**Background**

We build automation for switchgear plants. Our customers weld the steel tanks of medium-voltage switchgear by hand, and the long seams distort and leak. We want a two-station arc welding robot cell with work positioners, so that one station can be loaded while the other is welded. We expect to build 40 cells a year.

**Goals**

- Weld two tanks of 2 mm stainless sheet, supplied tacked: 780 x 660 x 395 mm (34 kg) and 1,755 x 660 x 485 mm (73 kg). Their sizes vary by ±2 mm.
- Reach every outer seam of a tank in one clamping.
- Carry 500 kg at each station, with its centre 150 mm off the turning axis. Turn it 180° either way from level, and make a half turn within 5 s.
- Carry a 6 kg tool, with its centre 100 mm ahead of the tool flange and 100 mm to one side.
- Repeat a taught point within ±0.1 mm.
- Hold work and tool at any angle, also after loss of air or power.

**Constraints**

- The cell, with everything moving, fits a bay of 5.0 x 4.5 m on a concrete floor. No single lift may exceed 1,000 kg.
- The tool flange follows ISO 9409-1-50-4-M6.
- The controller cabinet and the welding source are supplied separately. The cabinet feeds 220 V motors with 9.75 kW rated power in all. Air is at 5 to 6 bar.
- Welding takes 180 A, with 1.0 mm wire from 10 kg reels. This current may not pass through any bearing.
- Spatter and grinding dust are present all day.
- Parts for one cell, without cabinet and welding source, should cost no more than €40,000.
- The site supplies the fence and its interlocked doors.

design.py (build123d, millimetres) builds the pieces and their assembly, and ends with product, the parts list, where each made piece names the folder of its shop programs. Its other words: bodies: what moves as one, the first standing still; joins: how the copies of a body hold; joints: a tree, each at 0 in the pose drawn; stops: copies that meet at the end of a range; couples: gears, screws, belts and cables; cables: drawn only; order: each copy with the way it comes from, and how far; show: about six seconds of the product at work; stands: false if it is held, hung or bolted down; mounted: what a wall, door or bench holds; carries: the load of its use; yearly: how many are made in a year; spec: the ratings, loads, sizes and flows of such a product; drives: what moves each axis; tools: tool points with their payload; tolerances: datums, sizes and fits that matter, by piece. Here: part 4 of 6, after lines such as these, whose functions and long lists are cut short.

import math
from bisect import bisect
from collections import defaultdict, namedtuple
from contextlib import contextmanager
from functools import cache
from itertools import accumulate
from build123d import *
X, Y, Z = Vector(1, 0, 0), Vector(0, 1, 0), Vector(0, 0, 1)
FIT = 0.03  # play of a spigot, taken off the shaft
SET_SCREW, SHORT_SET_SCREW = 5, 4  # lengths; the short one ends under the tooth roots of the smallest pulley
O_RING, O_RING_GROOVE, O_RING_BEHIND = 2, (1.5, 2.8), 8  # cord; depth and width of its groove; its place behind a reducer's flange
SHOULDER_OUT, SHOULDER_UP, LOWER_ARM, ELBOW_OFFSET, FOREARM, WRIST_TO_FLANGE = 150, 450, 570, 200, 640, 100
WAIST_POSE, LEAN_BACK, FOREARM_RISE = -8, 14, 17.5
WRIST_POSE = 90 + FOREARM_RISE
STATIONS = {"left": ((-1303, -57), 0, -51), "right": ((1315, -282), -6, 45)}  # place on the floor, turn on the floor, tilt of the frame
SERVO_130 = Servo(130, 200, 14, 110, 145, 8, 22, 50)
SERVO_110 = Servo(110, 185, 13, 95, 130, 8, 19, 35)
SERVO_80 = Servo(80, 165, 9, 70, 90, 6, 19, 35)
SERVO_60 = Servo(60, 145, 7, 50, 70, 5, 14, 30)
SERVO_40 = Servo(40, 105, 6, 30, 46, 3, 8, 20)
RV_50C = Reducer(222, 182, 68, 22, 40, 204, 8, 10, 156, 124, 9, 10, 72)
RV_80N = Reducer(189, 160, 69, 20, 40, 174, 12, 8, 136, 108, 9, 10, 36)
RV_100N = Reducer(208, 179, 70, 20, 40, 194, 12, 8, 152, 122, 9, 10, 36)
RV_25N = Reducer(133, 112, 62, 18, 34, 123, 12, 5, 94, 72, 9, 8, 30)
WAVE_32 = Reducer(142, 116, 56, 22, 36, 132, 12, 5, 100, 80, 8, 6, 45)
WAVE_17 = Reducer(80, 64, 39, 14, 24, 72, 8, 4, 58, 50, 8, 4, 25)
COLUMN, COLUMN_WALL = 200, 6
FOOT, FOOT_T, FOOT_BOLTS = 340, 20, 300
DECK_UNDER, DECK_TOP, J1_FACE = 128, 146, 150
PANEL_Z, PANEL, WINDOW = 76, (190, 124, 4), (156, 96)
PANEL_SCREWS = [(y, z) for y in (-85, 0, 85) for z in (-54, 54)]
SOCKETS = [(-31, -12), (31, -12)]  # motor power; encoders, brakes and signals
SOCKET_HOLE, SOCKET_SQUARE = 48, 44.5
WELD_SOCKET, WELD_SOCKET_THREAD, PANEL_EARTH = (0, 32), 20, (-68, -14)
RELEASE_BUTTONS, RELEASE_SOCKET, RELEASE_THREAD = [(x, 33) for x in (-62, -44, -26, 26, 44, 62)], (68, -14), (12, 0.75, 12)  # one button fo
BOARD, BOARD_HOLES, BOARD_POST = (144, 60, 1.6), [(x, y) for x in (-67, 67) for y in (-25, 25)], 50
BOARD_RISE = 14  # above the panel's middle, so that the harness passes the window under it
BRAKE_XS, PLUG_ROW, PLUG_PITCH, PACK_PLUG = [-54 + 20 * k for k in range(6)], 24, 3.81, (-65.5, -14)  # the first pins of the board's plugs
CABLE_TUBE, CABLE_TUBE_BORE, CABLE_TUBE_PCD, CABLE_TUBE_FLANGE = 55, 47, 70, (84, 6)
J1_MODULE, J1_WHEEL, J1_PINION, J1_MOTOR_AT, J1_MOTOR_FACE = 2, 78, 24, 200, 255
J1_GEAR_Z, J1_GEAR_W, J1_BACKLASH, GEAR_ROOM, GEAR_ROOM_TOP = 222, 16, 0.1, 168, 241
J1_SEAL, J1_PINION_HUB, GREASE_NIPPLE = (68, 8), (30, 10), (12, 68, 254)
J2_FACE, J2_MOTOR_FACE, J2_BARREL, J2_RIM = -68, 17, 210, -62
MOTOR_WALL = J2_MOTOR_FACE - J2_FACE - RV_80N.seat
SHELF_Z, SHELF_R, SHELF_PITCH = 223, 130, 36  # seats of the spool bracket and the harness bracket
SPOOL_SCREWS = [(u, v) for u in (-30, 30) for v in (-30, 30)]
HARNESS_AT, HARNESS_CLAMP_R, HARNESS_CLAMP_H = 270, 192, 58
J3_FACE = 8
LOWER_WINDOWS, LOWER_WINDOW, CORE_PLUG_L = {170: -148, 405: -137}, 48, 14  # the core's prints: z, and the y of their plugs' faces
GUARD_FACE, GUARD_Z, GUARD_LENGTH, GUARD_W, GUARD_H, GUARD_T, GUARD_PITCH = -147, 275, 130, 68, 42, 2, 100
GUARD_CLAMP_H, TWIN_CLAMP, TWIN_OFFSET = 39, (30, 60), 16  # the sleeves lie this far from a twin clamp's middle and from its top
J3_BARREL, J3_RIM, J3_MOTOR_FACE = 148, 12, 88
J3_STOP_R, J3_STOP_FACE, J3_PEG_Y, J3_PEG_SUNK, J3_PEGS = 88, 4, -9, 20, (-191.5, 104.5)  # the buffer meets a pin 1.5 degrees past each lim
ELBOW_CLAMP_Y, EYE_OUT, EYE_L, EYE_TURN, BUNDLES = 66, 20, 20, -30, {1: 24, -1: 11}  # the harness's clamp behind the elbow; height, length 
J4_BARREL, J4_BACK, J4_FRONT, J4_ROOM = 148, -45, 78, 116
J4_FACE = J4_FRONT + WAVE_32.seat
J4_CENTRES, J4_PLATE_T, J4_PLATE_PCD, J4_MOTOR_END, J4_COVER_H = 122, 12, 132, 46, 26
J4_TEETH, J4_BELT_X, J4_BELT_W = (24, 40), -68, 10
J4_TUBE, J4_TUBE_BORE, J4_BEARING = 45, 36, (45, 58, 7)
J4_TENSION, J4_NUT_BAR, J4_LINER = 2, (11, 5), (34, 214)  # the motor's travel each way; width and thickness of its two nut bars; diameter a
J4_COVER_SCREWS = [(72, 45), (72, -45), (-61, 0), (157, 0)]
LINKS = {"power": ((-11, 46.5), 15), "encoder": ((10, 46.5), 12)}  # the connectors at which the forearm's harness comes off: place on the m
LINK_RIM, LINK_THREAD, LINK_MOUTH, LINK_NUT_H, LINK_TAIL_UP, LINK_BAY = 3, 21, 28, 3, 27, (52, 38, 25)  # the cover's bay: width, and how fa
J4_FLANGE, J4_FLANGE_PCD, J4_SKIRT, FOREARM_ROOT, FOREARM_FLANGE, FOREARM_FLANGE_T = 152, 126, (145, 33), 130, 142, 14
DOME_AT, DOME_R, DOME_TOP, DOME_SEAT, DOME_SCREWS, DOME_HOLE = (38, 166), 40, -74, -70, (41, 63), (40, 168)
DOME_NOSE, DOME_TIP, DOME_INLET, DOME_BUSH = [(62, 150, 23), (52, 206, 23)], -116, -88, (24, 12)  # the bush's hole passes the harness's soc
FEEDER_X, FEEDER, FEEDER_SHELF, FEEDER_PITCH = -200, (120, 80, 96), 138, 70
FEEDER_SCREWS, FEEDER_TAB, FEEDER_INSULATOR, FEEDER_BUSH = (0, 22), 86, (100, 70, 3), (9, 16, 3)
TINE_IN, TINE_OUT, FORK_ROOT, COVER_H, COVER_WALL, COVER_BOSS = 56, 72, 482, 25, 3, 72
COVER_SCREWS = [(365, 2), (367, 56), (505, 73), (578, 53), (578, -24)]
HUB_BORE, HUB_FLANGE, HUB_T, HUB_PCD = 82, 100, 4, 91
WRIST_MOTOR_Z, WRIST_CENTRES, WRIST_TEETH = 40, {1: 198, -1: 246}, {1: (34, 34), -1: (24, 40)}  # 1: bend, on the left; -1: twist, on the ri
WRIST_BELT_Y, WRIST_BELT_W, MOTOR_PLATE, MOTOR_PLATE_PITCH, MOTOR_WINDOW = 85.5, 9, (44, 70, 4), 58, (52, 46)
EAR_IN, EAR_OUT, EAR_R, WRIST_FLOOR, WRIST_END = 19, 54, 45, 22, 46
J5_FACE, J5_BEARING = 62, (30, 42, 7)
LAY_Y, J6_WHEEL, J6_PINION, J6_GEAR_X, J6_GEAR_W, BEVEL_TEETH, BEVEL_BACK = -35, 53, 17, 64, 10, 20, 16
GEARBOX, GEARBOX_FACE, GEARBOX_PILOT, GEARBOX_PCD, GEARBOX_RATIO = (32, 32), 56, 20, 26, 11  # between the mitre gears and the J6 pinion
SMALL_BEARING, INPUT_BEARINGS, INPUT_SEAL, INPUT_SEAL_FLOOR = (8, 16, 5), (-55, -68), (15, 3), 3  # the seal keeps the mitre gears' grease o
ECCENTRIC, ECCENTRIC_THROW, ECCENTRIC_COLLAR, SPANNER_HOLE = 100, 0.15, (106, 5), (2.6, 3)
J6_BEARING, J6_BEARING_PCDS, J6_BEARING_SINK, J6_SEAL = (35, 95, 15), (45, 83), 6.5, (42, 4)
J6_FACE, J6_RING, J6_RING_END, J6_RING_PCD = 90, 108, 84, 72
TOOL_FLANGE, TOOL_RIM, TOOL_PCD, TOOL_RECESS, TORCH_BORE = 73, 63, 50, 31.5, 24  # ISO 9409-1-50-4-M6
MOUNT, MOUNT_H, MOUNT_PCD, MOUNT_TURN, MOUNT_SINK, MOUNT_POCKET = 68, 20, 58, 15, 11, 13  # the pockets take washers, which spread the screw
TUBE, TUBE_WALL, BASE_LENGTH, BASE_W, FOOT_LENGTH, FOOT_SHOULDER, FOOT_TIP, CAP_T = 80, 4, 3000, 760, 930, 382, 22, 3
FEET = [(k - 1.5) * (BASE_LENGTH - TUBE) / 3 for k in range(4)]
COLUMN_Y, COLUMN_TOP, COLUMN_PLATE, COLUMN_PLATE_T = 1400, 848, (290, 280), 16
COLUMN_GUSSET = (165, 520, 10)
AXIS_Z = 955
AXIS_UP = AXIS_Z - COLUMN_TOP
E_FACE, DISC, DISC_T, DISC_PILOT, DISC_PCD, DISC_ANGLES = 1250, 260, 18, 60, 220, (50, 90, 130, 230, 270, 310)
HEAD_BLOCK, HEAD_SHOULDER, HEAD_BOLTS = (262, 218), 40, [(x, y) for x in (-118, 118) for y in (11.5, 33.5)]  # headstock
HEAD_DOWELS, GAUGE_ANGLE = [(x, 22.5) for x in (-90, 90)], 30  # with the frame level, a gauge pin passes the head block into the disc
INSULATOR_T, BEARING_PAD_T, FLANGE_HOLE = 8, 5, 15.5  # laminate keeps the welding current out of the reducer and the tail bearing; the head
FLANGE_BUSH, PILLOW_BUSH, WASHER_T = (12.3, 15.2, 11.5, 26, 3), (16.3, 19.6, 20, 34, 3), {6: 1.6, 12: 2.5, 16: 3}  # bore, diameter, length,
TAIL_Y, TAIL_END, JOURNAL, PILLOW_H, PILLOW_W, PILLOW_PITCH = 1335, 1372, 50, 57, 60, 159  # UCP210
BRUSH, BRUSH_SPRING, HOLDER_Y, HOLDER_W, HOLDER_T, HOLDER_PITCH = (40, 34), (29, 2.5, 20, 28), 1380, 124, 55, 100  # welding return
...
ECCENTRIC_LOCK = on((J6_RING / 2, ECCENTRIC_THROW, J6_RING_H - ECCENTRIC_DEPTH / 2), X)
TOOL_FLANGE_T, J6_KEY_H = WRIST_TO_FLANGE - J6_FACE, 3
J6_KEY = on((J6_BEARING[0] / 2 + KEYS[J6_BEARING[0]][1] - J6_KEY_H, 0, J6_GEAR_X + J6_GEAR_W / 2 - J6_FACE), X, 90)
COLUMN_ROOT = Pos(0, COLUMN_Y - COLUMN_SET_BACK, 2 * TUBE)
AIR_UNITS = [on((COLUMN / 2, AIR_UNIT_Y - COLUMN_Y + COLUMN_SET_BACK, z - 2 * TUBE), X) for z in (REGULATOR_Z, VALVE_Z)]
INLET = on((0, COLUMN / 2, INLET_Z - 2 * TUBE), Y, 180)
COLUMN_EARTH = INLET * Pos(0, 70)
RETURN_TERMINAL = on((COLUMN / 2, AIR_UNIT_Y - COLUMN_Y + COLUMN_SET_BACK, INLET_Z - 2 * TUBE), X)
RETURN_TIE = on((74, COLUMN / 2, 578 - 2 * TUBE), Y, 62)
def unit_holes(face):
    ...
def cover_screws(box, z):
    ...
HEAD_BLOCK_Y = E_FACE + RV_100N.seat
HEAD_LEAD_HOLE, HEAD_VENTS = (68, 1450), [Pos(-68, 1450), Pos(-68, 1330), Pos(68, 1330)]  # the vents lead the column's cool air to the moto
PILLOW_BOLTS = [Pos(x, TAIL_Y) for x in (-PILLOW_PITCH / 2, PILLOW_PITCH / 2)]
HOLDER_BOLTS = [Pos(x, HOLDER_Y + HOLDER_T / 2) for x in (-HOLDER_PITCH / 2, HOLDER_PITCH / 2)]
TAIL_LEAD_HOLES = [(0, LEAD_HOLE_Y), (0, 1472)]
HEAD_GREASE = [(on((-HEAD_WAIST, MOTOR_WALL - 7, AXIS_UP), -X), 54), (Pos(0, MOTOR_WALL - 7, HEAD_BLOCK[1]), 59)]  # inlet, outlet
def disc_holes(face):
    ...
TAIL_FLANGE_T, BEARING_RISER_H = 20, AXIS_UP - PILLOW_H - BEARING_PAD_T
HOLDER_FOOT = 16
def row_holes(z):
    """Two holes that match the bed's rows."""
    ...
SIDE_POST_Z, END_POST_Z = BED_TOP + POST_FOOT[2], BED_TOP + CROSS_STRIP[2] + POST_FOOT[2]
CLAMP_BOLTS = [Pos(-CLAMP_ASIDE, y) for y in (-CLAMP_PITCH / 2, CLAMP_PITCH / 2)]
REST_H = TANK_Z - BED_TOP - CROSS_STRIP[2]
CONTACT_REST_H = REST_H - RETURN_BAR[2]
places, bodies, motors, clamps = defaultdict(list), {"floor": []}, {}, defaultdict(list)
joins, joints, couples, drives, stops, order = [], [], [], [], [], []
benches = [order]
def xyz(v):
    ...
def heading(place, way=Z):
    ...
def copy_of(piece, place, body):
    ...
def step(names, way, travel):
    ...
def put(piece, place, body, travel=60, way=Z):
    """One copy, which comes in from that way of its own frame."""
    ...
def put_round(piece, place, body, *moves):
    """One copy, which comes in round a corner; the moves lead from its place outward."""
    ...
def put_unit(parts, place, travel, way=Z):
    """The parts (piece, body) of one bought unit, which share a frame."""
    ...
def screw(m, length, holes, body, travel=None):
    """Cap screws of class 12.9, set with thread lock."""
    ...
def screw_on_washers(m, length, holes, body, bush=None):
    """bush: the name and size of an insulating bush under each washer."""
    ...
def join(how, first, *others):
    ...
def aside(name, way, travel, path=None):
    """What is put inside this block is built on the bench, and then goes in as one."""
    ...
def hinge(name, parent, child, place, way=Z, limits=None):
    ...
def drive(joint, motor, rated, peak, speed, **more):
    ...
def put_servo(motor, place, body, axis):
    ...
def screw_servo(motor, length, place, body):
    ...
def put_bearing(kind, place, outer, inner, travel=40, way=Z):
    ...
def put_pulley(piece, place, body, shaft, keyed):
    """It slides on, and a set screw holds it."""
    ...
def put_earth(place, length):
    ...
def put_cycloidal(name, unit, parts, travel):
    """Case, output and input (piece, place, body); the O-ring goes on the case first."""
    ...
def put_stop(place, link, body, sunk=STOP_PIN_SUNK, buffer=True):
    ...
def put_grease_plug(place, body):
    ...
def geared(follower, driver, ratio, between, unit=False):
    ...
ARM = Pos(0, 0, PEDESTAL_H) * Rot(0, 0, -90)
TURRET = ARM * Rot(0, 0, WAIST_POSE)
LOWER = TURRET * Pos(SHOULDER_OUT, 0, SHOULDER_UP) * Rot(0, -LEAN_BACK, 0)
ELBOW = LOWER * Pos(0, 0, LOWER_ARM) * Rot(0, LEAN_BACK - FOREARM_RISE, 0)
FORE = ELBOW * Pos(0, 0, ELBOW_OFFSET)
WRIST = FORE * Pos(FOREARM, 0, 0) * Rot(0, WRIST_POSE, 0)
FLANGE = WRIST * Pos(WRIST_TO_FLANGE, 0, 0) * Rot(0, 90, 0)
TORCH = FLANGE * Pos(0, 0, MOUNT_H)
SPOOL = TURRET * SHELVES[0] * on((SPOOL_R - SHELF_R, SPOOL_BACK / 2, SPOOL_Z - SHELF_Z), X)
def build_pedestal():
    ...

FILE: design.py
def build_waist():
    with aside("waist", xyz(Z), 60):
        put("Turret", TURRET, "turret")
        join("press", put("Waist seal", TURRET * Pos(0, 0, GEAR_ROOM_TOP), "turret", 90, -Z), "Turret-1")
        face = TURRET * on((0, 0, J1_FACE), -Z)
        reducer = put_cycloidal("J1", RV_50C, [("J1 reducer case", face, "turret"), ("J1 reducer output", ARM * on((0, 0, J1_FACE), -Z), "floor"),
                                               ("J1 reducer centre gear", face * Rot(0, 0, 180 / J1_WHEEL - J1_MOTOR_AT), "J1 centre gear")], 120)
        screw(RV_50C.screw, 35, case_holes(face * Pos(0, 0, -RV_50C.front), RV_50C), "turret")
        put_stop(TURRET * J1_STOP, "Turret-1", "turret")
        put_grease_plug(TURRET * Pos(J1_VENT) * Pos(0, 0, -1), "turret")
        put("Grease nipple", TURRET * J2_GREASE[0], "turret", 12)
        put("Grease nipple", TURRET * Pos(GREASE_NIPPLE), "turret", 12)
        put("Arm base", ARM, "floor", 80, -Z)
        screw(RV_50C.out_screw, 40, output_holes(ARM * BASE_UNDERSIDE, RV_50C), "floor")
        put("O-ring 55", ARM * BASE_UNDERSIDE * Pos(0, 0, -O_RING_GROOVE[1] / 2), "floor", 20)
        put("Cable tube", ARM * Pos(0, 0, DECK_UNDER), "floor", 260, -Z)
        screw(5, 16, circle_of(ARM * BASE_UNDERSIDE * Pos(0, 0, CABLE_TUBE_FLANGE[1]), 3, CABLE_TUBE_PCD), "floor")
    screw(16, 35, square_of(ARM * Pos(0, 0, FOOT_T - SPOT_FACE[1]), FOOT_BOLTS), "floor")
    with aside("J1 motor", xyz(Z), 400):
        face = TURRET * J1_MOTOR * Rot(180, 0, 0)
        motor = put_servo(SERVO_110, face, "turret", "J1")
        shaft = face * Pos(0, 0, SERVO_110.reach - J1_PINION_W)
        pinion = put("J1 pinion", shaft, "J1 rotor")
        put("Set screw M5", shaft * pinion_screw(SERVO_110.shaft / 2 + SET_SCREW), "J1 rotor", 12)
    screw_servo(SERVO_110, 25, face, "turret")
    hinge("J1", "floor", "turret", TURRET * Pos(0, 0, J1_FACE + 30), Z, [-165 - WAIST_POSE, 165 - WAIST_POSE])
    hinge("J1 centre gear", "turret", "J1 centre gear", TURRET * Pos(0, 0, J1_FACE + 30))
    geared("J1 centre gear", "J1", -32.54, [reducer[2], reducer[1]], unit=True)
    geared("J1 rotor", "J1 centre gear", J1_WHEEL / J1_PINION, [pinion, reducer[2]])
    drive("J1", motor, 330, 980, 175)


def build_connector_panel():
    face = ARM * BASE_PANEL
    outside, inside = face * Pos(0, 0, PANEL[2]), face * Pos(0, -BOARD_RISE, -BOARD_POST)
    with aside("connector panel", heading(face), 90):
        put("Connector panel", face, "floor")
        for p in SOCKETS:
            put("Panel socket", outside * Pos(*p), "floor")
            screw(4, 8, square_of(outside * Pos(*p, 3), SOCKET_SQUARE), "floor")
        put("Welding socket", outside * Pos(*WELD_SOCKET), "floor")
        put("Socket nut", face * on((*WELD_SOCKET, 0), -Z), "floor", 20)
        for p in RELEASE_BUTTONS:
            put_unit([("Release button", "floor"), ("Release button cap", "floor")], outside * Pos(*p), 30)
        put("Release socket", outside * Pos(*RELEASE_SOCKET), "floor", 30)
        for p in (*RELEASE_BUTTONS, RELEASE_SOCKET):
            put("Release nut", face * on((*p, 0), -Z, 30), "floor", 20)
        put_earth(face * on((*PANEL_EARTH, 0), -Z), 6)
        for p in BOARD_HOLES:
            put("Board post", inside * Pos(*p), "floor", 60, -Z)
        screw(3, 10, [outside * Pos(x, y - BOARD_RISE) for x, y in BOARD_HOLES], "floor")
        put("Brake board", inside * Rot(180, 0, 0), "floor")
        screw(3, 10, [inside * Rot(180, 0, 0) * Pos(*p, BOARD[2]) for p in BOARD_HOLES], "floor")
    screw(5, 10, [outside * Pos(*p) for p in PANEL_SCREWS], "floor")


def build_shoulder():
    face = TURRET * on((SHOULDER_OUT, J2_FACE, SHOULDER_UP), -Y)
    motor_face = face * Pos(0, 0, J2_FACE - J2_MOTOR_FACE) * Rot(0, 0, 180)
    reducer = put_cycloidal("J2", RV_80N, [("J2 reducer case", face, "turret"), ("J2 reducer output", LOWER * on((0, J2_FACE, 0), -Y), "lower arm"), ("J2 reducer input", face * Rot(0, 0, 180), "J2 rotor")], 200)
    screw(RV_80N.screw, 35, case_holes(face * Pos(0, 0, -RV_80N.front), RV_80N), "turret")
    motor = put_servo(SERVO_130, motor_face, "turret", "J2")
    screw_servo(SERVO_130, 25, motor_face, "turret")
    with aside("lower arm", heading(LOWER, -Y), 200):
        arm = put("Lower arm", LOWER, "lower arm")
        put_stop(LOWER * J2_STOP, arm, "lower arm")
        for place in J3_PEG_SEATS:
            put_stop(LOWER * place, arm, "lower arm", J3_PEG_SUNK, buffer=False)
        for floor in (LOWER_FLOOR, UPPER_FLOOR):
            put_grease_plug(LOWER * floor, "lower arm")
        put("Arm harness clamp", LOWER * LOWER_CLAMP, "lower arm", 14)
        for z, y in LOWER_WINDOWS.items():
            join("press", put("Core plug", LOWER * on((0, y, z), -Y), "lower arm", 30), arm)
    screw(RV_80N.out_screw, 45, output_holes(LOWER * LOWER_FLOOR, RV_80N), "lower arm")
    put("Harness guard", LOWER * GUARD_SEAT, "lower arm")
    for hole in guard_holes(LOWER * GUARD_SEAT * Pos(0, 0, GUARD_T)):
        put("Guard clamp", hole * Rot(0, 0, -90), "lower arm")
    screw(6, 50, guard_holes(LOWER * GUARD_SEAT * Pos(0, 0, GUARD_T + GUARD_CLAMP_H)), "lower arm")
    hinge("J2", "turret", "lower arm", face * Pos(0, 0, -30), -Z, [LEAN_BACK - 75, LEAN_BACK + 135])
    geared("J2 rotor", "J2", -101, [reducer[2], reducer[1]], unit=True)
    drive("J2", motor, 620, 1860, 175)

def build_elbow():
    face = ELBOW * on((0, J3_FACE, 0), -Y)
    motor_face = face * Pos(0, 0, J3_FACE - J3_MOTOR_FACE) * Rot(0, 0, 90)
    with aside("elbow", heading(ELBOW, Y), 200):
        put_stop(ELBOW * J3_STOP, put("Elbow housing", ELBOW, "elbow"), "elbow")
        put("Grease nipple", ELBOW * J3_GREASE[0], "elbow", 12)
        put("Elbow harness clamp", ELBOW * ELBOW_CLAMP, "elbow", 14)
        reducer = put_cycloidal("J3", RV_25N, [("J3 reducer case", face, "elbow"), ("J3 reducer output", LOWER * on((0, J3_FACE, LOWER_ARM), -Y), "lower arm"), ("J3 reducer input", face * Rot(0, 0, 90), "J3 rotor")], 160)
        screw(RV_25N.screw, 30, case_holes(face * Pos(0, 0, -RV_25N.front), RV_25N), "elbow")
        motor = put_servo(SERVO_80, motor_face, "elbow", "J3")
        screw_servo(SERVO_80, 20, motor_face, "elbow")
    screw(RV_25N.out_screw, 35, output_holes(LOWER * UPPER_FLOOR, RV_25N), "lower arm")
    bend = LEAN_BACK - FOREARM_RISE
    hinge("J3", "lower arm", "elbow", face * Pos(0, 0, -26), -Z, [-170 - bend, 83 - bend])
    geared("J3 rotor", "J3", 126, [reducer[2], reducer[1]], unit=True)
    drive("J3", motor, 240, 612, 185)


def build_roll():
    axis, plate = ELBOW * J4_AXIS, ELBOW * J4_PLATE
    face, back = axis * Pos(0, 0, J4_FACE), plate * Pos(0, 0, J4_PLATE_T)
    with aside("J4 reducer", heading(axis), 220):
        reducer = put_unit([("J4 reducer case", "elbow"), ("J4 reducer output", "forearm"), ("J4 reducer wave generator", "J4 input")], face, 60)
        tube = put("J4 drive tube", axis, "J4 input", 40, -Z)
        put("Set screw M5", axis * J4_SET_SCREW, "J4 input", 12)
        join("glue", tube, reducer[2])
    screw(WAVE_32.screw, 25, case_holes(face * Pos(0, 0, -WAVE_32.front), WAVE_32), "elbow")
    with aside("J4 motor plate", heading(plate), 60):
        put("J4 motor plate", plate, "elbow")
        sockets = {kind: put(f"Link {kind} socket", plate * Pos(*p, -J4_SPIGOT_H), "elbow", 40, -Z) for kind, (p, _) in LINKS.items()}
        for kind, (p, _) in LINKS.items():
            put(f"Link {kind} nut", back * Pos(*p), "elbow", 20)
    screw(5, 16, circle_of(back * Pos(0, 0, -6), 6, J4_PLATE_PCD, 30), "elbow")
    outer, inner = put_bearing("Bearing 6809", back * Pos(0, 0, -J4_BEARING[2]), "elbow", "J4 input")
    join("press", outer, "J4 motor plate-1")
    join("press", inner, tube)
    motor_face = plate * Pos(J4_CENTRES, 0)
    motor = put_servo(SERVO_60, motor_face, "elbow", "J4")
    for groove in J4_GROOVES:
        put("J4 nut bar", plate * groove * Pos(0, 0, -J4_NUT_BAR[1]), "elbow", 15)
    screw_servo(SERVO_60, 20, motor_face, "elbow")  # left slack until the belt is on and the motor drawn outward
    level = J4_BACK - J4_BELT_X
    large = put_pulley("J4 tube pulley", plate * Pos(0, 0, level), "J4 input", J4_TUBE, False)
    small = put_pulley("J4 motor pulley", motor_face * Pos(0, 0, level), "J4 rotor", SERVO_60.shaft, True)
    belt = copy_of("J4 belt", motor_face * Pos(0, 0, level) * Rot(0, 0, 180), "elbow")
    benches[-1].append({"put": [belt], "in_place": "wound"})  # the belts are endless, and go on slack with their pulleys
    put("J4 belt cover", back, "elbow")
    screw(4, 14, [back * Pos(*p, 8) for p in J4_COVER_SCREWS], "elbow")
    for kind, (p, _) in LINKS.items():  # with these two and the torch cable pulled, cover and belt come off between liner and feeder
        join("press", put(f"Link {kind} plug", plate * Pos(*p, LINK_MOUTH - J4_SPIGOT_H), "elbow", 30), sockets[kind])
    with aside("cable dome", heading(ELBOW, -Y), 80):
        join("press", put("Cable dome", ELBOW, "elbow"), put("Dome bush", ELBOW * DOME_MOUTH * Pos(0, 0, -DOME_BUSH[1]), "elbow", 20))
    screw(4, 12, [ELBOW * place * Pos(0, 0, 6) for place in DOME_SEATS], "elbow")
    put("J4 flange", face, "forearm")
    screw(WAVE_32.out_screw, 20, output_holes(face * Pos(0, 0, J4_FLANGE_T - J4_SINK), WAVE_32), "forearm")
    join("press", put("Dowel 6x12", face * Pos(0, 0, J4_FLANGE_T - 6) * J4_DOWEL, "forearm"), "J4 flange-1")
    join("glue", put("J4 liner", face * Pos(0, 0, J4_FLANGE_T + 4), "forearm", 200), "J4 flange-1")
    hinge("J4", "elbow", "forearm", face * Pos(0, 0, -24), Z, [-180, 180])
    hinge("J4 input", "elbow", "J4 input", face * Pos(0, 0, -24))
    geared("J4 input", "J4", -50, [reducer[2], reducer[1]], unit=True)
    couples.append({"follows": "J4 rotor", "drive": "J4 input", "between": [large, small], "belt": belt})
    drive("J4", motor, 40, 120, 330)


def build_wrist():
    """The wrist is built on the bench and slid between the tines."""
    axis = WRIST * on((0, 0, 0), X)
    lay, face, ring, spindle = axis * Pos(LAY_Y, 0), axis * Pos(0, 0, J6_FACE), axis * Pos(0, 0, WRIST_END), FLANGE * Pos(0, 0, -TOOL_FLANGE_T)
    mounting = lay * Pos(0, 0, GEARBOX_FACE)
    with aside("wrist", heading(FORE, X), 200):
        body = put("Wrist body", WRIST, "wrist")
        for p in WRIST_DOWELS:
            join("press", put("Dowel 4x10", WRIST * WRIST_FACE * Pos(*p, -6), "wrist"), body)
        with aside("J6 gear case", heading(axis), 60):
            case = put("J6 ring", ring, "wrist")
            join("press", put("J6 seal", axis * Pos(0, 0, J6_SEAL_X), "wrist"), case)
            with aside("J6 gearbox", heading(axis, -Z), 60):
                reducer = [copy_of("J6 reducer case", mounting, "wrist"), copy_of("J6 reducer output", mounting * Rot(0, 0, 90 / J6_PINION), "J6 pinion"), copy_of("J6 reducer input", mounting, "J6 lay shaft")]
                step(reducer, heading(axis), 60)
                put("Mitre shim", lay * Pos(0, 0, BEVEL_BACK), "J6 lay shaft", 20, -Z)
                mitre = put("Mitre gear", lay, "J6 lay shaft", 20, -Z)
                join("press", mitre, reducer[2])
            screw(3, 10, gearbox_holes(ring * PINION_FLOOR), "wrist")
        screw(5, 30, circle_of(ring * Pos(0, 0, J6_RING_H - J6_RING_SINK), 4, J6_RING_PCD, 45), "wrist")
        put("J6 eccentric ring", ring * ECCENTRIC_MOUTH, "wrist", 20)
        with aside("J6 spindle", heading(axis), 60):
            flange = put("Tool flange", spindle, "flange")
            put_bearing("J6 bearing", face, "wrist", "flange", 50, -Z)
            screw(4, 12, inner_ring_holes(face * Pos(0, 0, TOOL_FLANGE_T - 5)), "flange")
            put("J6 wheel spacer", axis * Pos(0, 0, J6_GEAR_X + J6_GEAR_W), "flange", 30, -Z)
            put("J6 key", spindle * J6_KEY, "flange", 10)
            wheel = put("J6 wheel", spindle * Pos(0, 0, J6_GEAR_X - J6_FACE), "flange", 30, -Z)
            join("press", wheel, flange)
        put("Set screw M4", ring * ECCENTRIC_LOCK * Pos(0, 0, (ECCENTRIC - FIT - J6_RING) / 2 + SHORT_SET_SCREW), "wrist", 12)
        screw(4, 16, outer_ring_holes(face * Pos(0, 0, -J6_BEARING_SINK)), "wrist")
        for port in [WRIST * place for place, _ in WRIST_GREASE] + [ring * place for place, _ in J6_GREASE]:
            put_grease_plug(port, "wrist")
        bearing = put_bearing("Bearing 6806", WRIST * WRIST_RIGHT * Pos(0, 0, -J5_BEARING[2]), "wrist", "forearm")
        join("press", bearing[0], body)
    hinge("J6", "wrist", "flange", face * Pos(0, 0, -J6_BEARING[2] / 2), Z, [-360, 360])
    hinge("J6 pinion", "wrist", "J6 pinion", mounting * Pos(0, 0, -8))
    hinge("J6 lay shaft", "wrist", "J6 lay shaft", mounting * Pos(0, 0, -24))
    geared("J6 pinion", "J6", -J6_WHEEL / J6_PINION, [reducer[1], wheel])
    geared("J6 lay shaft", "J6 pinion", GEARBOX_RATIO, [reducer[2], reducer[1]], unit=True)
    return mitre, bearing[1]


def build_wrist_motor(side, axis):
    """It lies across the forearm, and is plugged in through the other side's finger hole."""
    plate = FORE * tine(side, wrist_motor_x(side), WRIST_MOTOR_Z)
    with aside(f"{axis} motor", heading(plate), 150):
        put("Wrist motor plate", plate, "forearm")
        motor = put_servo(SERVO_40, plate, "forearm", axis)
        screw_servo(SERVO_40, 10, plate, "forearm")
    screw(4, 10, motor_plate_holes(plate * Pos(0, 0, MOTOR_PLATE[2])), "forearm")
    for piece, socket in zip(("Wrist motor plug", "Wrist encoder plug"), servo_sockets(SERVO_40)):
        join("press", put(piece, plate * socket, "forearm", 45), motor[3])
    return motor


def build_belt_drive(side, axis, shaft_body, shaft_place):
    """From a wrist motor to its shaft, under that side's cover."""
    plate = motors[axis][1]
    level = plate * Pos(0, 0, WRIST_BELT_Y - TINE_OUT)
    first = put_pulley(f"Wrist pulley {WRIST_TEETH[side][0]}", level, f"{axis} rotor", SERVO_40.shaft, True)
    second = put_pulley(f"Wrist pulley {WRIST_TEETH[side][1]}", shaft_place, shaft_body, 8, side > 0)
    belt = copy_of(f"{axis} belt", level * Rot(0, 0, side * math.degrees(math.asin(WRIST_MOTOR_Z / WRIST_CENTRES[side]))), "forearm")
    benches[-1].append({"put": [belt], "in_place": "wound"})
    put("Left forearm cover" if side > 0 else "Right forearm cover", FORE * tine(side, 0, 0), "forearm")
    screw(4, 16, [FORE * tine(side, *p, 8) for p in COVER_SCREWS], "forearm")
    couples.append({"follows": f"{axis} rotor", "drive": shaft_body, "between": [second, first], "belt": belt})


def build_forearm():
    put("Forearm", FORE, "forearm", 60, X)
    for hole in forearm_bolts(FORE * SCREW_LAND):
        put_round("Screw M6x25", hole, "forearm", Vector(heading(hole)) * 28, (hole.position - (FORE * SCREW_LAND).position) * 1.5)
    lay_mitre, wrist_bearing = build_wrist()
    left, right = FORE * tine(1, FOREARM, 0), FORE * tine(-1, FOREARM, 0)
    face, case_face = left * Pos(0, 0, J5_FACE - TINE_OUT), WRIST * on((0, J5_FACE, 0), Y)
    reducer = [copy_of("J5 reducer case", case_face, "wrist"), copy_of("J5 reducer output", face, "forearm"), copy_of("J5 reducer wave generator", face, "J5 input")]
    step(reducer, heading(face), 80)
    screw(WAVE_17.screw, 16, case_holes(case_face * Pos(0, 0, -WAVE_17.front), WAVE_17), "wrist")
    put("J5 hub", left, "forearm")
    screw(WAVE_17.out_screw, 16, output_holes(left * Pos(0, 0, HUB_T - 5), WAVE_17), "forearm")
    screw(4, 12, circle_of(left * Pos(0, 0, HUB_T), 6, HUB_PCD), "forearm")
    apex = WRIST * on((0, LAY_Y, 0), -Y, 180 / BEVEL_TEETH)
    with aside("J6 hub", heading(right), 70):
        hub = put("J6 hub", right, "forearm")
        with aside("input shaft", heading(apex, -Z), 70):
            shaft = put("J6 input shaft", apex, "J6 input shaft")
            mitre = put("Mitre gear", apex, "J6 input shaft", 30, -Z)
            join("press", mitre, shaft)
            put("Mitre shim", apex * Pos(0, 0, BEVEL_BACK), "J6 input shaft", 50)
            for k, y in enumerate(INPUT_BEARINGS):
                if k:
                    put("Input shaft spacer", apex * Pos(0, 0, LAY_Y - INPUT_BEARINGS[0] + SMALL_BEARING[2]), "J6 input shaft", 40)
                outer, inner = put_bearing("Bearing 688", apex * Pos(0, 0, LAY_Y - y), "forearm", "J6 input shaft")
                join("press", outer, hub)
                join("press", inner, shaft)
        join("press", put("Input shaft seal", right * Pos(0, 0, INPUT_SEAL_FLOOR), "forearm", 30), hub)
    join("press", wrist_bearing, hub)
    screw(4, 12, circle_of(right * Pos(0, 0, HUB_T), 6, HUB_PCD), "forearm")
    hinge("J5", "forearm", "wrist", face * Pos(0, 0, -19), Z, [-130 - WRIST_POSE, 130 - WRIST_POSE])
    hinge("J5 input", "forearm", "J5 input", face * Pos(0, 0, -19))
    hinge("J6 input shaft", "wrist", "J6 input shaft", right * Pos(0, 0, -6))
    geared("J5 input", "J5", 81, [reducer[2], reducer[0]], unit=True)
    geared("J6 input shaft", "J6 lay shaft", -1, [mitre, lay_mitre])
    drive("J5", build_wrist_motor(1, "J5"), 19, 56, 360)
    drive("J6", build_wrist_motor(-1, "J6"), 12, 36, 600, **{"with": "J5"})
    build_belt_drive(1, "J5", "J5 input", left * Pos(0, 0, WRIST_BELT_Y - TINE_OUT))
    build_belt_drive(-1, "J6", "J6 input shaft", apex * Pos(0, 0, WRIST_BELT_Y + LAY_Y))


def build_welding_kit():
    join("press", put("Dowel 6x12", FLANGE * Pos(TOOL_PCD / 2, 0, -6), "flange"), "Tool flange-1")
    put("Torch mount", FLANGE, "flange")
    screw_on_washers(6, 20, circle_of(TORCH * Pos(0, 0, -MOUNT_SINK), 4, TOOL_PCD, 45), "flange")
    put_unit([("Torch body", "flange"), ("Torch swivel", "flange"), ("Torch nut", "flange"), ("Torch neck", "flange")], TORCH, 40)
    for hole in circle_of(TORCH * Pos(0, 0, 8), 4, MOUNT_PCD, MOUNT_TURN):
        screw(4, 16, [hole], "flange")
    put("Feeder bracket", ELBOW, "elbow", 30, -X)
    screw(6, 14, [ELBOW * J4_PLATE * Pos(*p, J4_PLATE_T + FEEDER_BRACKET_T) for p in FEEDER_SEATS], "elbow")
    shelf = ELBOW * Pos(FEEDER_X, 0, FEEDER_SHELF)
    under = shelf * on((0, 0, -FEEDER_INSULATOR[2] - FEEDER_BRACKET_T), -Z)
    put("Feeder insulator", shelf * Pos(0, 0, -FEEDER_INSULATOR[2]), "elbow")
    put("Wire feeder", shelf, "elbow", 120)
    for hole in feeder_holes(under):
        put("Feeder bush", hole, "elbow", 10)
    screw(6, 20, feeder_holes(under * Pos(0, 0, FEEDER_BUSH[2])), "elbow")
    shelf = TURRET * SHELVES[1]
    put("Harness bracket", shelf, "turret", 60, X)
    for hole in shelf_holes(shelf * Pos(0, 0, HARNESS_BRACKET_T)):
        put_round("Screw M8x16", hole, "turret", Z * 20, Vector(heading(shelf, X)) * 160)
    clamp = shelf * Pos(HARNESS_CLAMP_R - SHELF_R, 0, HARNESS_BRACKET_T)
    put("Harness clamp", clamp, "turret")
    screw(6, 70, [clamp * Pos(0, 0, HARNESS_CLAMP_H)], "turret")
    put("Lock nut M6", clamp * on((0, 0, -HARNESS_BRACKET_T), -Z), "turret", 11)
    shelf = TURRET * SHELVES[0]
    with aside("spool", xyz(Z), 40):
        put("Spool bracket", shelf, "turret")
        put("Spool case", SPOOL, "turret")
        screw(6, 16, [SPOOL * on((u, v, -SPOOL_BRACKET_T), -Z) for u, v in SPOOL_SCREWS], "turret")
    screw(8, 20, shelf_holes(shelf * Pos(0, 0, SPOOL_BRACKET_T)), "turret")
    put("Wire reel", SPOOL, "turret", 130)
    put("Spool lid", SPOOL, "turret")
    put("Conduit coupling", SPOOL * SPOOL_OUTLET, "turret", 20)


def station_frames(station):
    (x, y), turn, tilt = STATIONS[station]
    ground = Pos(x, y, 0) * Rot(0, 0, turn)
    return ground, ground * Pos(0, 0, AXIS_Z) * Rot(0, tilt, 0)


def column_top(station, end):
    ground, _ = station_frames(station)
    return ground * Pos(0, INSULATOR_T, COLUMN_TOP) if end == "Head" else ground * Rot(0, 0, 180) * Pos(0, 0, COLUMN_TOP)


def build_positioner_base(station):
    ground, _ = station_frames(station)
    feet = [put("Base foot", ground * Pos(0, y), "floor") for y in FEET]
    for foot, y in zip(feet, FEET):
        join("weld", foot, *[put("Foot cap", ground * Pos(0, y) * Rot(0, 0, turn), "floor", 40, X) for turn in (0, 180)])
    rails = []
    for side in (-1, 1):
        centre = ground * Pos(side * (BASE_W - TUBE) / 2, 0, 1.5 * TUBE)
        rails.append(put("Base rail", centre, "floor"))
        join("weld", rails[-1], *feet, *[put("Rail cap", centre * on((0, end * (BASE_LENGTH / 2 - CAP_T), 0), Y * end), "floor") for end in (-1, 1)])
    for end, turn, foot in (("Head", 0, feet[-1]), ("Tail", 180, feet[0])):
        frame = ground * Rot(0, 0, turn)
        deck = put("Column deck", frame * Pos(0, BASE_LENGTH / 2, 2 * TUBE), "floor", 100)
        join("weld", deck, *rails)
        root = frame * COLUMN_ROOT
        column = put(f"{end} column", root, "floor")
        join("weld", column, deck, put(f"{end} plate", column_top(station, end), "floor"))
        for side in (0, 180):
            join("weld", put("Column gusset", root * Rot(0, 0, side) * on((COLUMN / 2, COLUMN_GUSSET[2] / 2, 0), -Y), "floor", 60, X), column, deck)
    head, tail = (ground * Rot(0, 0, turn) * COLUMN_ROOT for turn in (0, 180))
    for piece, face in (("Air regulator", head * AIR_UNITS[0]), ("Clamp valve", head * AIR_UNITS[1]), ("Inlet box", head * INLET), ("Return terminal", tail * RETURN_TERMINAL)):
        put(piece, face, "floor")
        screw(6, 10, unit_holes(face * Pos(0, 0, 4)), "floor")
    put_earth(head * COLUMN_EARTH, 8)
    if station == "left":
        join("glue", put("Cable tie", tail * RETURN_TIE, "floor"), column)
    for end, holes in (("Head", [HEAD_LEAD_HOLE]), ("Tail", TAIL_LEAD_HOLES)):
        for hole in holes:
            join("press", put("Cable bush", column_top(station, end) * Pos(*hole), "floor", 30), f"{end} plate-{len(places[f'{end} plate'])}")


def build_positioner_drive(station, axis):
    ground, frame = station_frames(station)
    body, head, tail = f"{station} frame", column_top(station, "Head"), column_top(station, "Tail")
    for x, y in HEAD_DOWELS:
        join("press", put("Dowel 6x12", head * Pos(x, HEAD_BLOCK_Y + y, -6), "floor"), f"Head plate-{len(places['Head plate'])}")
    put("Head block", head * Pos(0, HEAD_BLOCK_Y), "floor")
    screw(12, 55, [head * Pos(x, HEAD_BLOCK_Y + y, HEAD_SHOULDER) for x, y in HEAD_BOLTS], "floor")
    fixed, turning = head * on((0, E_FACE, AXIS_UP), -Y), [frame * on((0, E_FACE + INSULATOR_T, 0), -Y), frame * on((0, -E_FACE, 0), Y)]
    put("Grease nipple", head * Pos(0, HEAD_BLOCK_Y) * HEAD_GREASE[0][0], "floor", 12)
    put_grease_plug(head * Pos(0, HEAD_BLOCK_Y) * HEAD_GREASE[1][0], "floor")
    reducer = put_cycloidal(axis, RV_100N, [("Positioner reducer case", fixed, "floor"), ("Positioner reducer output", turning[0], body), ("Positioner reducer input", fixed * Rot(0, 0, -90), f"{axis} rotor")], 120)
    screw(RV_100N.screw, 35, case_holes(fixed * Pos(0, 0, -RV_100N.front), RV_100N), "floor")
    motor_face = fixed * Pos(0, 0, -RV_100N.seat - MOTOR_WALL) * Rot(0, 0, -90)
    motor = put_servo(SERVO_130, motor_face, "floor", axis)
    screw_servo(SERVO_130, 25, motor_face, "floor")
    join("press", put("Motor plug", motor_face * servo_sockets(SERVO_130)[0], "floor", 20), motor[0])
    put("Drive disc", turning[0], body)
    screw(RV_100N.out_screw, 25, output_holes(turning[0] * Pos(0, 0, DISC_T - 11), RV_100N), body)
    put("Bearing riser", tail * Pos(0, TAIL_Y), "floor")  # the shims that bring it into line with the headstock are left out
    put("Bearing pad", tail * Pos(0, TAIL_Y, BEARING_RISER_H), "floor")
    put("Insulating disc", turning[0] * Pos(0, 0, DISC_T), body, 20)
    pillow = tail * Pos(0, TAIL_Y, AXIS_UP - PILLOW_H)
    with aside(body, None, None, [xyz(Vector(heading(ground, -Y)) * 6), [0, 0, 1400]]):
        sides = [put("Frame side", frame * Rot(0, 0, turn) * Pos(FRAME_W / 2, 0, FRAME_TOP), body) for turn in (0, 180)]
        for turn, end in ((90, 1), (270, -1)):
            tube = put("Frame end", frame * Rot(0, 0, turn) * Pos(FRAME_L / 2, 0, FRAME_TOP), body, 100, X)
            join("weld", tube, *sides, put("Frame flange", frame * on((0, end * FRAME_L / 2, 0), Y * end), body))
        with aside(f"{station} tail disc", heading(frame, -Y), 40):
            put("Drive disc", turning[1], body)
            put("Tail shaft", turning[1], body, 40, -Z)
            screw(RV_100N.out_screw, 25, output_holes(turning[1] * Pos(0, 0, DISC_T - 11), RV_100N), body)
        screw_on_washers(12, 30, disc_holes(turning[1] * Pos(0, 0, DISC_T + FRAME_FLANGE_T)), body)
        put_unit([("Pillow block", "floor"), ("Pillow block ring", body)], pillow, 90, Y)
    screw_on_washers(12, 45, disc_holes(turning[0] * Pos(0, 0, DISC_T + INSULATOR_T + FRAME_FLANGE_T)), body, ("Flange bush", FLANGE_BUSH))
    screw_on_washers(16, 100, [tail * bolt * Pos(0, 0, AXIS_UP - PILLOW_H + 21) for bolt in PILLOW_BOLTS], "floor", ("Pillow block bush", PILLOW_BUSH))
    tip = tail * on((0, TAIL_END, AXIS_UP), Y)
    with aside(f"{station} return brush", heading(tip), 60):
        put("Brush holder", tail * Pos(0, HOLDER_Y), "floor")
        put("Brush spring", tip * Pos(0, 0, BRUSH[1]), "floor", 60, -Z)
        put("Return brush", tip, "floor", 50, -Z)
    for bolt in HOLDER_BOLTS:
        put("Washer M8", tail * bolt * Pos(0, 0, HOLDER_FOOT), "floor")
    screw(8, 30, [tail * bolt * Pos(0, 0, HOLDER_FOOT + 1.6) for bolt in HOLDER_BOLTS], "floor")
    for end, top, box, (near, far) in (("Head", head, HEAD_BOX, HEAD_COVER_Y), ("Tail", tail, TAIL_BOX, TAIL_COVER_Y)):
        with aside(f"{station} {end.lower()} cover", xyz(Z), 240):
            cover = put(f"{end} cover", top, "floor")
            walls = [("Cover end", far), ("Cover front", near + BOX_T)] if end == "Tail" else [("Head cover end", far)]
            join("weld", cover, *[put(wall, top * on((0, y, 0), -Y), "floor", 220, -Y) for wall, y in walls])
            join("weld", cover, *[put("Cover lug", top * lug, "floor", 30, -Z) for lug in cover_screws(box, 0)])
        for hole in cover_screws(box, -COLUMN_PLATE_T):
            screw(6, 30, [top * hole * Rot(180, 0, 0)], "floor")
    hinge(axis, "floor", body, fixed * Pos(0, 0, -30), -Z, [-180 - STATIONS[station][2], 180 - STATIONS[station][2]])  # as far as the air tubes reach
    geared(f"{axis} rotor", axis, -161, [reducer[2], reducer[1]], unit=True)
    drive(axis, motor, 990, 2500, 50)  # the rated work, 500 kg at 150 off the axis, asks 740 N m of this, and the fixture the rest


def put_post(piece, foot, turn, body):
    """A post, welded to its foot and screwed to the bed; turn brings its outer wall away from the tank."""
    height = {"Side post": SIDE_POST_TOP - SIDE_POST_Z, "End post": END_POST_TOP - END_POST_Z, "Stop post": STOP_POST_TOP - END_POST_Z}[piece]
    root = foot * Pos(0, 0, POST_FOOT[2]) * Rot(0, 0, turn)
    with aside(f"post {len(places['Post foot']) + 1}", heading(foot), 30):
        tube = put(piece, root, body)
        join("weld", tube, put("Post foot", foot, body, 30, -Z))
    screw(10, 20, [foot * hole for hole in row_holes(POST_FOOT[2])], body)
    join("press", put("Post plug", root * Pos(0, 0, height), body, 30), tube)


def put_locator(piece, face, body):
    put(piece, face, body)
    screw(8, 16, [face * on((0, 0, -POST_WALL), -Z)], body, POST + 16)


def facing(frame, at, turn):
    """A place with y up and z toward the tank, which lies toward -y before the turn."""
    return frame * Pos(at) * Rot(0, 0, turn) * Rot(90, 0, 0)


PUSHERS = {"side": (SIDE_PUSHER, "Clamp"), "end": (END_PUSHER, "End")}


def new_clamp(station, kind, place):
    name = f"clamp {sum(map(len, clamps.values())) + 1}"
    clamps[station].append((name, kind, place))
    return name, f"{station} frame", f"{station.title()} tank-1"


def put_cylinder(station, kind, axis, ahead=False):
    """axis: on its front face. Its plate lies before it, or, if it stands ahead, behind it."""
    name, body, tank = new_clamp(station, kind, axis)
    size, maker = PUSHERS[kind]
    cylinder = put_unit([(f"{maker} cylinder", body), (f"{maker} rod", name)], axis, 120, Z if ahead else -Z)
    plate, jaw, area = axis * on((0, 0, -size.length), -Z) if ahead else axis, cylinder[1], math.pi * size.bore ** 2 / 4
    screw(size.screw, 20, square_of(plate * Pos(0, 0, CLAMP_PLATE_T), size.square), body)
    if kind == "side":
        jaw = put("Clamp pad", axis * Pos(0, 0, ROD_OUT), name, 20)
        put("Pad screw", axis * Pos(0, 0, ROD_OUT + CLAMP_PAD[1] - 0.05), name, 50)
    # Without a tank, the rod goes on past 0 by its reserve
    joints.append({"name": name, "type": "slide", "on": body, "moves": name, "at": xyz(axis), "axis": heading(axis, -Z), "range": [0, CLAMP_STROKE]})
    stops.extend([{"joint": name, "at": 0, "between": [jaw, tank]}, {"joint": name, "at": CLAMP_STROKE, "between": cylinder[::-1]}])
    drives.append({"joint": name, "by": cylinder, "rated": int(0.5 * area), "peak": int(0.6 * area), "speed": 100})  # at 5 and 6 bar


def put_side_cylinder(station, frame, y):
    body, foot = f"{station} frame", frame * Pos(SIDE_POST_X, y, BED_TOP)
    axis = facing(frame, (SIDE_POST_X - POST / 2, y, SIDE_PUSH_Z), -90)
    with aside(f"post {len(places['Post foot']) + 1}", heading(foot), 30):
        join("weld", put("Clamp upright", axis, body), put("Post foot", foot, body, 30, -Z))
    screw(10, 20, [foot * hole for hole in row_holes(POST_FOOT[2])], body)
    put_cylinder(station, "side", axis)


def put_end_cylinder(station, face, hand, ahead):
    """face: on a post, level with the rod; hand: the side on which the cylinder lies."""
    body, reach = f"{station} frame", PUSH_SPACER[1] * ahead
    axis = face * Pos(hand * CLAMP_ASIDE, 0)
    plate = axis * Rot(0, 0, 0 if hand > 0 else 180)
    for bolt in CLAMP_BOLTS * ahead:
        put("Clamp spacer", plate * bolt, body)
    put("Clamp plate", plate * Pos(0, 0, reach), body)
    screw(8, 55 if ahead else 12, [plate * bolt * on((0, 0, -POST_WALL), -Z) for bolt in CLAMP_BOLTS], body, POST + 55)
    put_cylinder(station, "end", axis * Pos(0, 0, (reach + CLAMP_PLATE_T + END_PUSHER.length) * ahead), ahead)


def put_lever_clamp(station, face):
    """It presses the tank on its rests with 1740 N at 5 bar, locks itself there, and stands 22 clear of it when open."""
    name, body, tank = new_clamp(station, "lever", face)
    clamp = put_unit([("Lever clamp body", body), ("Lever clamp arm", name)], face, 300, Y)
    screw(8, 16, [face * hole * Pos(0, 0, POST_WALL) for hole in LEVER_THREADS], body, POST + 16)
    hinge(name, body, name, face * LEVER_AXIS, -Z, [0, LEVER_SWING])  # on a low tank the arm goes on past 0, by 4 at its nose
    stops.append({"joint": name, "at": 0, "between": [clamp[1], tank]})
    drives.append({"joint": name, "by": clamp, "rated": 80, "peak": 95, "speed": 90})


def work_lugs(station):
    """The two ends of the work lead: on the return bar, and on the frame's flange at the tailstock."""
    _, frame = station_frames(station)
    return frame * Pos(0, FIXTURES[station].rests[0], TANK_Z - CONTACT_REST_H) * Rot(0, 0, -90), frame * on((0, -FRAME_L / 2, RETURN_STUD_Z), Y)


def feed_ties(station):
    """Under the frame's head end, and under its side between the manifold's inlets."""
    _, frame = station_frames(station)
    under, y = FRAME_TOP - TUBE, FIXTURES[station].manifold + sum(inlet.position.Y for inlet in MANIFOLD_INLETS) / 2
    return [frame * Plane(at, x_dir=along, z_dir=-Z).location for at, along in (((FEED_TIE_X, (FRAME_L - TUBE) / 2, under), -Y), ((BED_BOLT_X, y, under), X))]

def build_fixture(station):
    _, frame = station_frames(station)
    body, layout, top = f"{station} frame", FIXTURES[station], TANKS[station][2]
    under, bed, strips = frame * Pos(0, 0, FRAME_TOP), frame * Pos(0, 0, BED_TOP), frame * Pos(0, 0, BED_TOP + CROSS_STRIP[2])
    for turn in (Rot(0, 0, 0), Rot(0, 0, 180)):
        put("Bed side", under * turn, body)
        screw(6, 20, [bed * turn * Pos(BED_BOLT_X, y) for y in BED_BOLT_YS], body)
        put_round("Bed end", under * turn, body, Vector(heading(under * turn, -Y)) * 20, Vector(heading(under)) * 160)
        screw(6, 20, [bed * turn * Pos(x, (FRAME_L - TUBE) / 2) for x in END_BOLT_XS], body)
    with aside(f"{station} strips", heading(bed), 200):
        put("Bed centre", under, body)
        for y in layout.strips:
            put("Cross strip", bed * Pos(0, y), body)
        screw(10, 30, [strips * Pos(0, y) for y in layout.strips if y != layout.rests[0]], body)
        bar = strips * Pos(0, layout.rests[0], RETURN_BAR[2])
        put("Return bar", strips * Pos(0, layout.rests[0]), body)
        put("Cable lug", work_lugs(station)[0], body)
        screw(10, 35, [bar * Pos(0, 0, LUG_T)], body)
    screw(10, 30, [strips * Pos(side * GRID_ROWS[0], y) for y in layout.strips for side in (-1, 1)], body)
    put("Cable lug", work_lugs(station)[1], body)
    screw(10, 12, [work_lugs(station)[1] * Pos(0, 0, LUG_T)], body)
    for side in (-1, 1):
        put("Contact rest", bar * Pos(side * REST_X, 0), body)
        put("Rest", strips * Pos(side * REST_X, layout.rests[1]), body)
    screw(10, 45, [strips * Pos(side * REST_X, y, REST_H - 12) for y in layout.rests for side in (-1, 1)], body)
    for side in (-1, 1):
        for y in layout.side_posts:
            put_post("Side post", bed * Pos(side * SIDE_POST_X, y), 90 - 90 * side, body)
        for y in layout.end_posts:
            put_post("End post", strips * Pos(side * END_POST_X, y), math.copysign(90, y), body)
    for side, ys, gap in ((-1, layout.stops, 0), (1, layout.guides, GUIDE_GAP)):
        for y in ys:
            row = bed * Pos(side * SIDE_POST_X, y) * Rot(0, 0, 90 - 90 * side)
            tip = row * Pos(TANK_W / 2 + gap - SIDE_POST_X, 0, RISER[2])
            put("Stop riser", row, body)
            with aside(f"stop bar {len(places['Stop bar']) + 1}", heading(row), 30):
                join("weld", put("Stop bar", tip, body), put("Stop guide", tip * on((0, STOP_GUIDE[3] / 2, STOP_BAR[2]), -Y), body, 30, Y))
            screw(10, 90, [row * hole for hole in row_holes(RISER[2] + STOP_BAR[2])], body)
    for y in layout.pushers:
        put_side_cylinder(station, frame, y)
    if station == "right":
        put("End bar", bed * Pos(0, END_BAR_Y), body)
        screw(10, 35, [bed * Pos(side * GRID_ROWS[1], END_BAR_Y, END_BAR[1]) for side in (-1, 1)], body)
        for x in EDGE_BLOCK_XS:
            put("Edge block", bed * Pos(x, -EDGE_BLOCK_Y), body)
        screw(8, 30, [bed * Pos(x, -EDGE_BLOCK_Y, EDGE_BLOCK[2]) for x in EDGE_BLOCK_XS], body)
        for side in (-1, 1):
            for z in LOCATOR_ZS:
                put_locator("Locator", frame * on((side * END_POST_X, layout.end_posts[0] + POST / 2, z), Y), body)
            put_end_cylinder(station, facing(frame, (side * END_POST_X, layout.end_posts[1] - POST / 2, END_PUSH_Z), 0), side, True)
    else:
        for side in (-1, 1):
            put_end_cylinder(station, facing(frame, (side * END_POST_X, layout.end_posts[0] + POST / 2, END_PUSH_Z), 180), -side, False)
            put_post("Stop post", strips * Pos(side * END_PUSH_X, END_STOP_Y), 90, body)
            put_locator("End stop", frame * on((side * END_PUSH_X, END_STOP_Y - POST / 2, END_PUSH_Z), -Y), body)
    put(f"{station.title()} tank", frame, body, 800)
    for side in (-1, 1):
        for y in layout.side_posts:
            put_lever_clamp(station, facing(frame, (side * (SIDE_POST_X - POST / 2), y, top), -90 * side))
    manifold = bed * Pos(SIDE_POST_X, layout.manifold)
    put("Air manifold", manifold, body)
    screw(10, 50, [manifold * hole for hole in row_holes(40)], body)
    for tie, tube in zip(feed_ties(station), ("Frame end", "Frame side")):
        join("glue", put("Tube tie", tie, body), f"{tube}-{len(places[tube]) - 1}")


build_pedestal()
build_waist()
build_connector_panel()
build_shoulder()
build_elbow()
build_roll()
build_forearm()
build_welding_kit()
for station, axis in (("left", "E1"), ("right", "E2")):
    build_positioner_base(station)
    build_positioner_drive(station, axis)
    build_fixture(station)


# ---------------------------------------------------------------- cables and air tubes

def way(body, frame, *rows):
    """Points (x, y, z), or (x, y, z, heading), in a frame on a body."""
    return [(body, (frame * Pos(*row[:3])).position, Vector(heading(frame, Vector(row[3]).normalized())) if row[3:] else None) for row in rows]


def steered(points):
    """Gives each point that has no heading the one midway between its neighbours."""
    chords = [(b[1] - a[1]).normalized() for a, b in zip(points, points[1:])]
    return [(body, at, ahead or (before + after).normalized()) for (body, at, ahead), before, after in zip(points, chords[:1] + chords, chords + chords[-1:])]


def strand(points, u, v, count=None):
    """Runs beside a bundle's middle, without twist, for so many of its points."""
    points = steered(points)
    last = points[0][2]
    offset, result = (on((0, 0, 0), last) * Pos(u, v)).position, []
    for body, at, ahead in points[:count]:
        offset, last = offset - (last + ahead) * (offset.dot(ahead) / (1 + last.dot(ahead))), ahead
        result.append((body, at + offset, ahead))
    return result


def plug(axis, socket, side, r=24):
    """The last bend of a lead, which comes from that side into a motor's power (0) or encoder (1) socket."""
    motor, place, body = motors[axis]
    side = Vector(side)
    return way(body, place * servo_sockets(motor)[socket], (r * side.X, r * side.Y, r, -side), (0, 0, 0, -Z))


def cable(d, finish, points):
    cables.append({"d": d, "finish": finish, "through": [[body, xyz(at), xyz(ahead)] for body, at, ahead in steered(points)]})


def through_eye(body, clamp):
    return way(body, clamp, *[(end * EYE_L / 2, 0, EYE_OUT, X) for end in (-1, 1)])


def sleeve(side, socket):
    """From the power (0) or signal (1) socket under the board, up through J1, to the clamp on the turret and up the lower arm; side 1 is the front one.
    The free loop between that clamp and the guard is 525 long or more, and J2 asks 490 of it at most."""
    x, lane = 11.5 * side, TWIN_OFFSET * side
    y, z = SOCKETS[socket][0] + x, PANEL_Z - SOCKETS[socket][1]
    level = GUARD_FACE - GUARD_T - GUARD_CLAMP_H + TWIN_OFFSET
    return (way("floor", ARM, (-188, y, z - 4, (1, 0, -0.5)), (-163, y, 52, (1, 0, -1.4)), (-116, y, 32, X), (-52, 1.2 * x, 36, X), (0, x, 88, Z), (0, x, 150, Z))
            + way("turret", TURRET, (x * 0.4, x * 0.8, 250, Z)),
            way("turret", TURRET, (4 + x, -52, 300, -Y), (lane, -165, 268, -Y), (lane, -210, 268, -Y), (-44 + 1.2 * lane, -298 - lane / 2, 326 + lane / 2, (-0.5, -0.2, 1)))
            + way("lower arm", LOWER, (-132 + lane, -278 - lane / 2, 48 - lane, (0.9, 0.5, 0.8)), *[(lane, level, GUARD_Z + end * GUARD_LENGTH / 2, Z) for end in (-1, 1)]))


def black_bundle(socket):
    """It stays outside the lower arm. Its free loop between the two stud clamps is 400 long, and rolls past the feeder bracket's relief as the elbow folds back."""
    low, high = sleeve(1, socket)
    return (low + high + way("lower arm", LOWER, (-10, -166, 414), (-66, -140, 488)) + through_eye("lower arm", LOWER * LOWER_CLAMP)
            + way("lower arm", LOWER, (-150, -18, 460, (-1, -0.1, 0.1))) + way("elbow", ELBOW, (-213, -40, -47, (0, -0.1, 1)), (-150, -28, 6, (1, 0.6, -0.2)))
            + through_eye("elbow", ELBOW * ELBOW_CLAMP) + way("elbow", ELBOW, (-106, 110, 20, (-0.5, 1, 0.4))))


def grey_bundle(socket):
    """It loops freely beside the lower arm, 430 from the guard to the dome, of which J3 asks 375 at most, and ends behind the J4 motor plate."""
    low, high = sleeve(-1, socket)
    (u, v), _ = list(LINKS.values())[socket]
    return (low + high + way("lower arm", LOWER, (-44, -176, 408), (-72, -152, 512))
            + way("elbow", ELBOW, (-10, -96, 20), (DOME_NOSE[0][0], DOME_INLET, 116, Z), (DOME_NOSE[0][0], DOME_INLET, 138, Z), (DOME_HOLE[0] + 2, -60, DOME_HOLE[1], (-0.3, 1, 0)), (35, -34, 165, (-0.3, 1, -0.2)))
            + way("elbow", ELBOW * J4_PLATE, (u, v, -J4_SPIGOT_H - 26, Z), (u, v, -J4_SPIGOT_H - 12, Z)))


def forearm_harness(socket):
    """From its plug on the J4 motor plate, past the belt cover and through the liner, under the torch cable."""
    p, _ = list(LINKS.values())[socket]
    y = math.copysign(6, p[0])
    return (way("elbow", ELBOW * J4_PLATE * Pos(*p, LINK_MOUTH - J4_SPIGOT_H) * LINK_TAIL, (0, 0, 0, Z)) + way("elbow", ELBOW, (-76, y, ELBOW_OFFSET - 9, X))
            + way("forearm", FORE, (FOREARM_ROOT + 6, y, -9, X), (215, 14 + y, -4), (300, 20 + y, 30, (1, 0, 0.3))))


def lay_panel_wires():
    """Inside the connector box: u and v lie on the panel, and the board is behind it."""
    face, tail, top = ARM * BASE_PANEL, PANEL[2] - RELEASE_THREAD[2] - 4, -BOARD_POST - 10
    (power_y, down), (signal_y, _) = SOCKETS
    for y, z in ((-44, 66), (44, 114)):
        cable(4, GREY_SLEEVE, way("floor", ARM, (-187, signal_y, PANEL_Z - down - 16, X), (-150, signal_y, 54, X), (-112, (signal_y + y) / 2, (54 + z) / 2), (-136, y, z, -X), (-144, y, z, -X)))
    cable(2.5, EARTH_CORE, way("floor", face, (power_y - 16, down - 10, -9, -Z), (power_y - 25, down - 8, -19, -X), (PANEL_EARTH[0] + 3, PANEL_EARTH[1] - 3, -2, Z)))
    for k, ((u, v), x) in enumerate(zip(RELEASE_BUTTONS, BRAKE_XS)):  # each button's core goes round the board's side to the fourth pin of its brake's plug
        side, lane, pin = math.copysign(1, u), 2.5 * min(k, 5 - k), (x + 3 * PLUG_PITCH, PLUG_ROW - BOARD_RISE)
        cable(2, GREY_SLEEVE, way("floor", face, (u, v + 2, tail, -Z), (u + 9 * side, v + 2 + lane, tail - 9, X * side), (82 * side, v + lane, -46, -Z), (76 * side, 20 + lane, top - 16 - lane, (-side, -0.6, 0)), (*pin, top, Z)))
    u, v = PACK_PLUG[0], -BOARD_RISE - PACK_PLUG[1]
    cable(3, GREY_SLEEVE, way("floor", face, (*RELEASE_SOCKET, tail, -Z), (50, -32, -28, -X), (-58, -30, -28, -X), (-82, -22, -50, -Z), (-76, -12, top - 16, (1, 0.6, 0)), (u, v - PLUG_PITCH / 2, top, Z)))
    common = [(x, y - 2, tail) for x, y in RELEASE_BUTTONS]  # the fused supply comes back to the first button, and is looped on from each to the next
    cable(2, GREY_SLEEVE, way("floor", face, (u, v - 2 * PLUG_PITCH, top, -Z), (-76, 0, top - 9, (-1, 0.8, 0)), (-84, 14, -46, Z), (*common[0], Z)))
    for a, b in zip(common, common[1:]):
        under = [(0, a[1] + 14, tail - 12, X)] if a[0] * b[0] < 0 else []  # the welding socket's leads
        cable(2, GREY_SLEEVE, way("floor", face, (*a, -Z), *under, (*b, Z)))
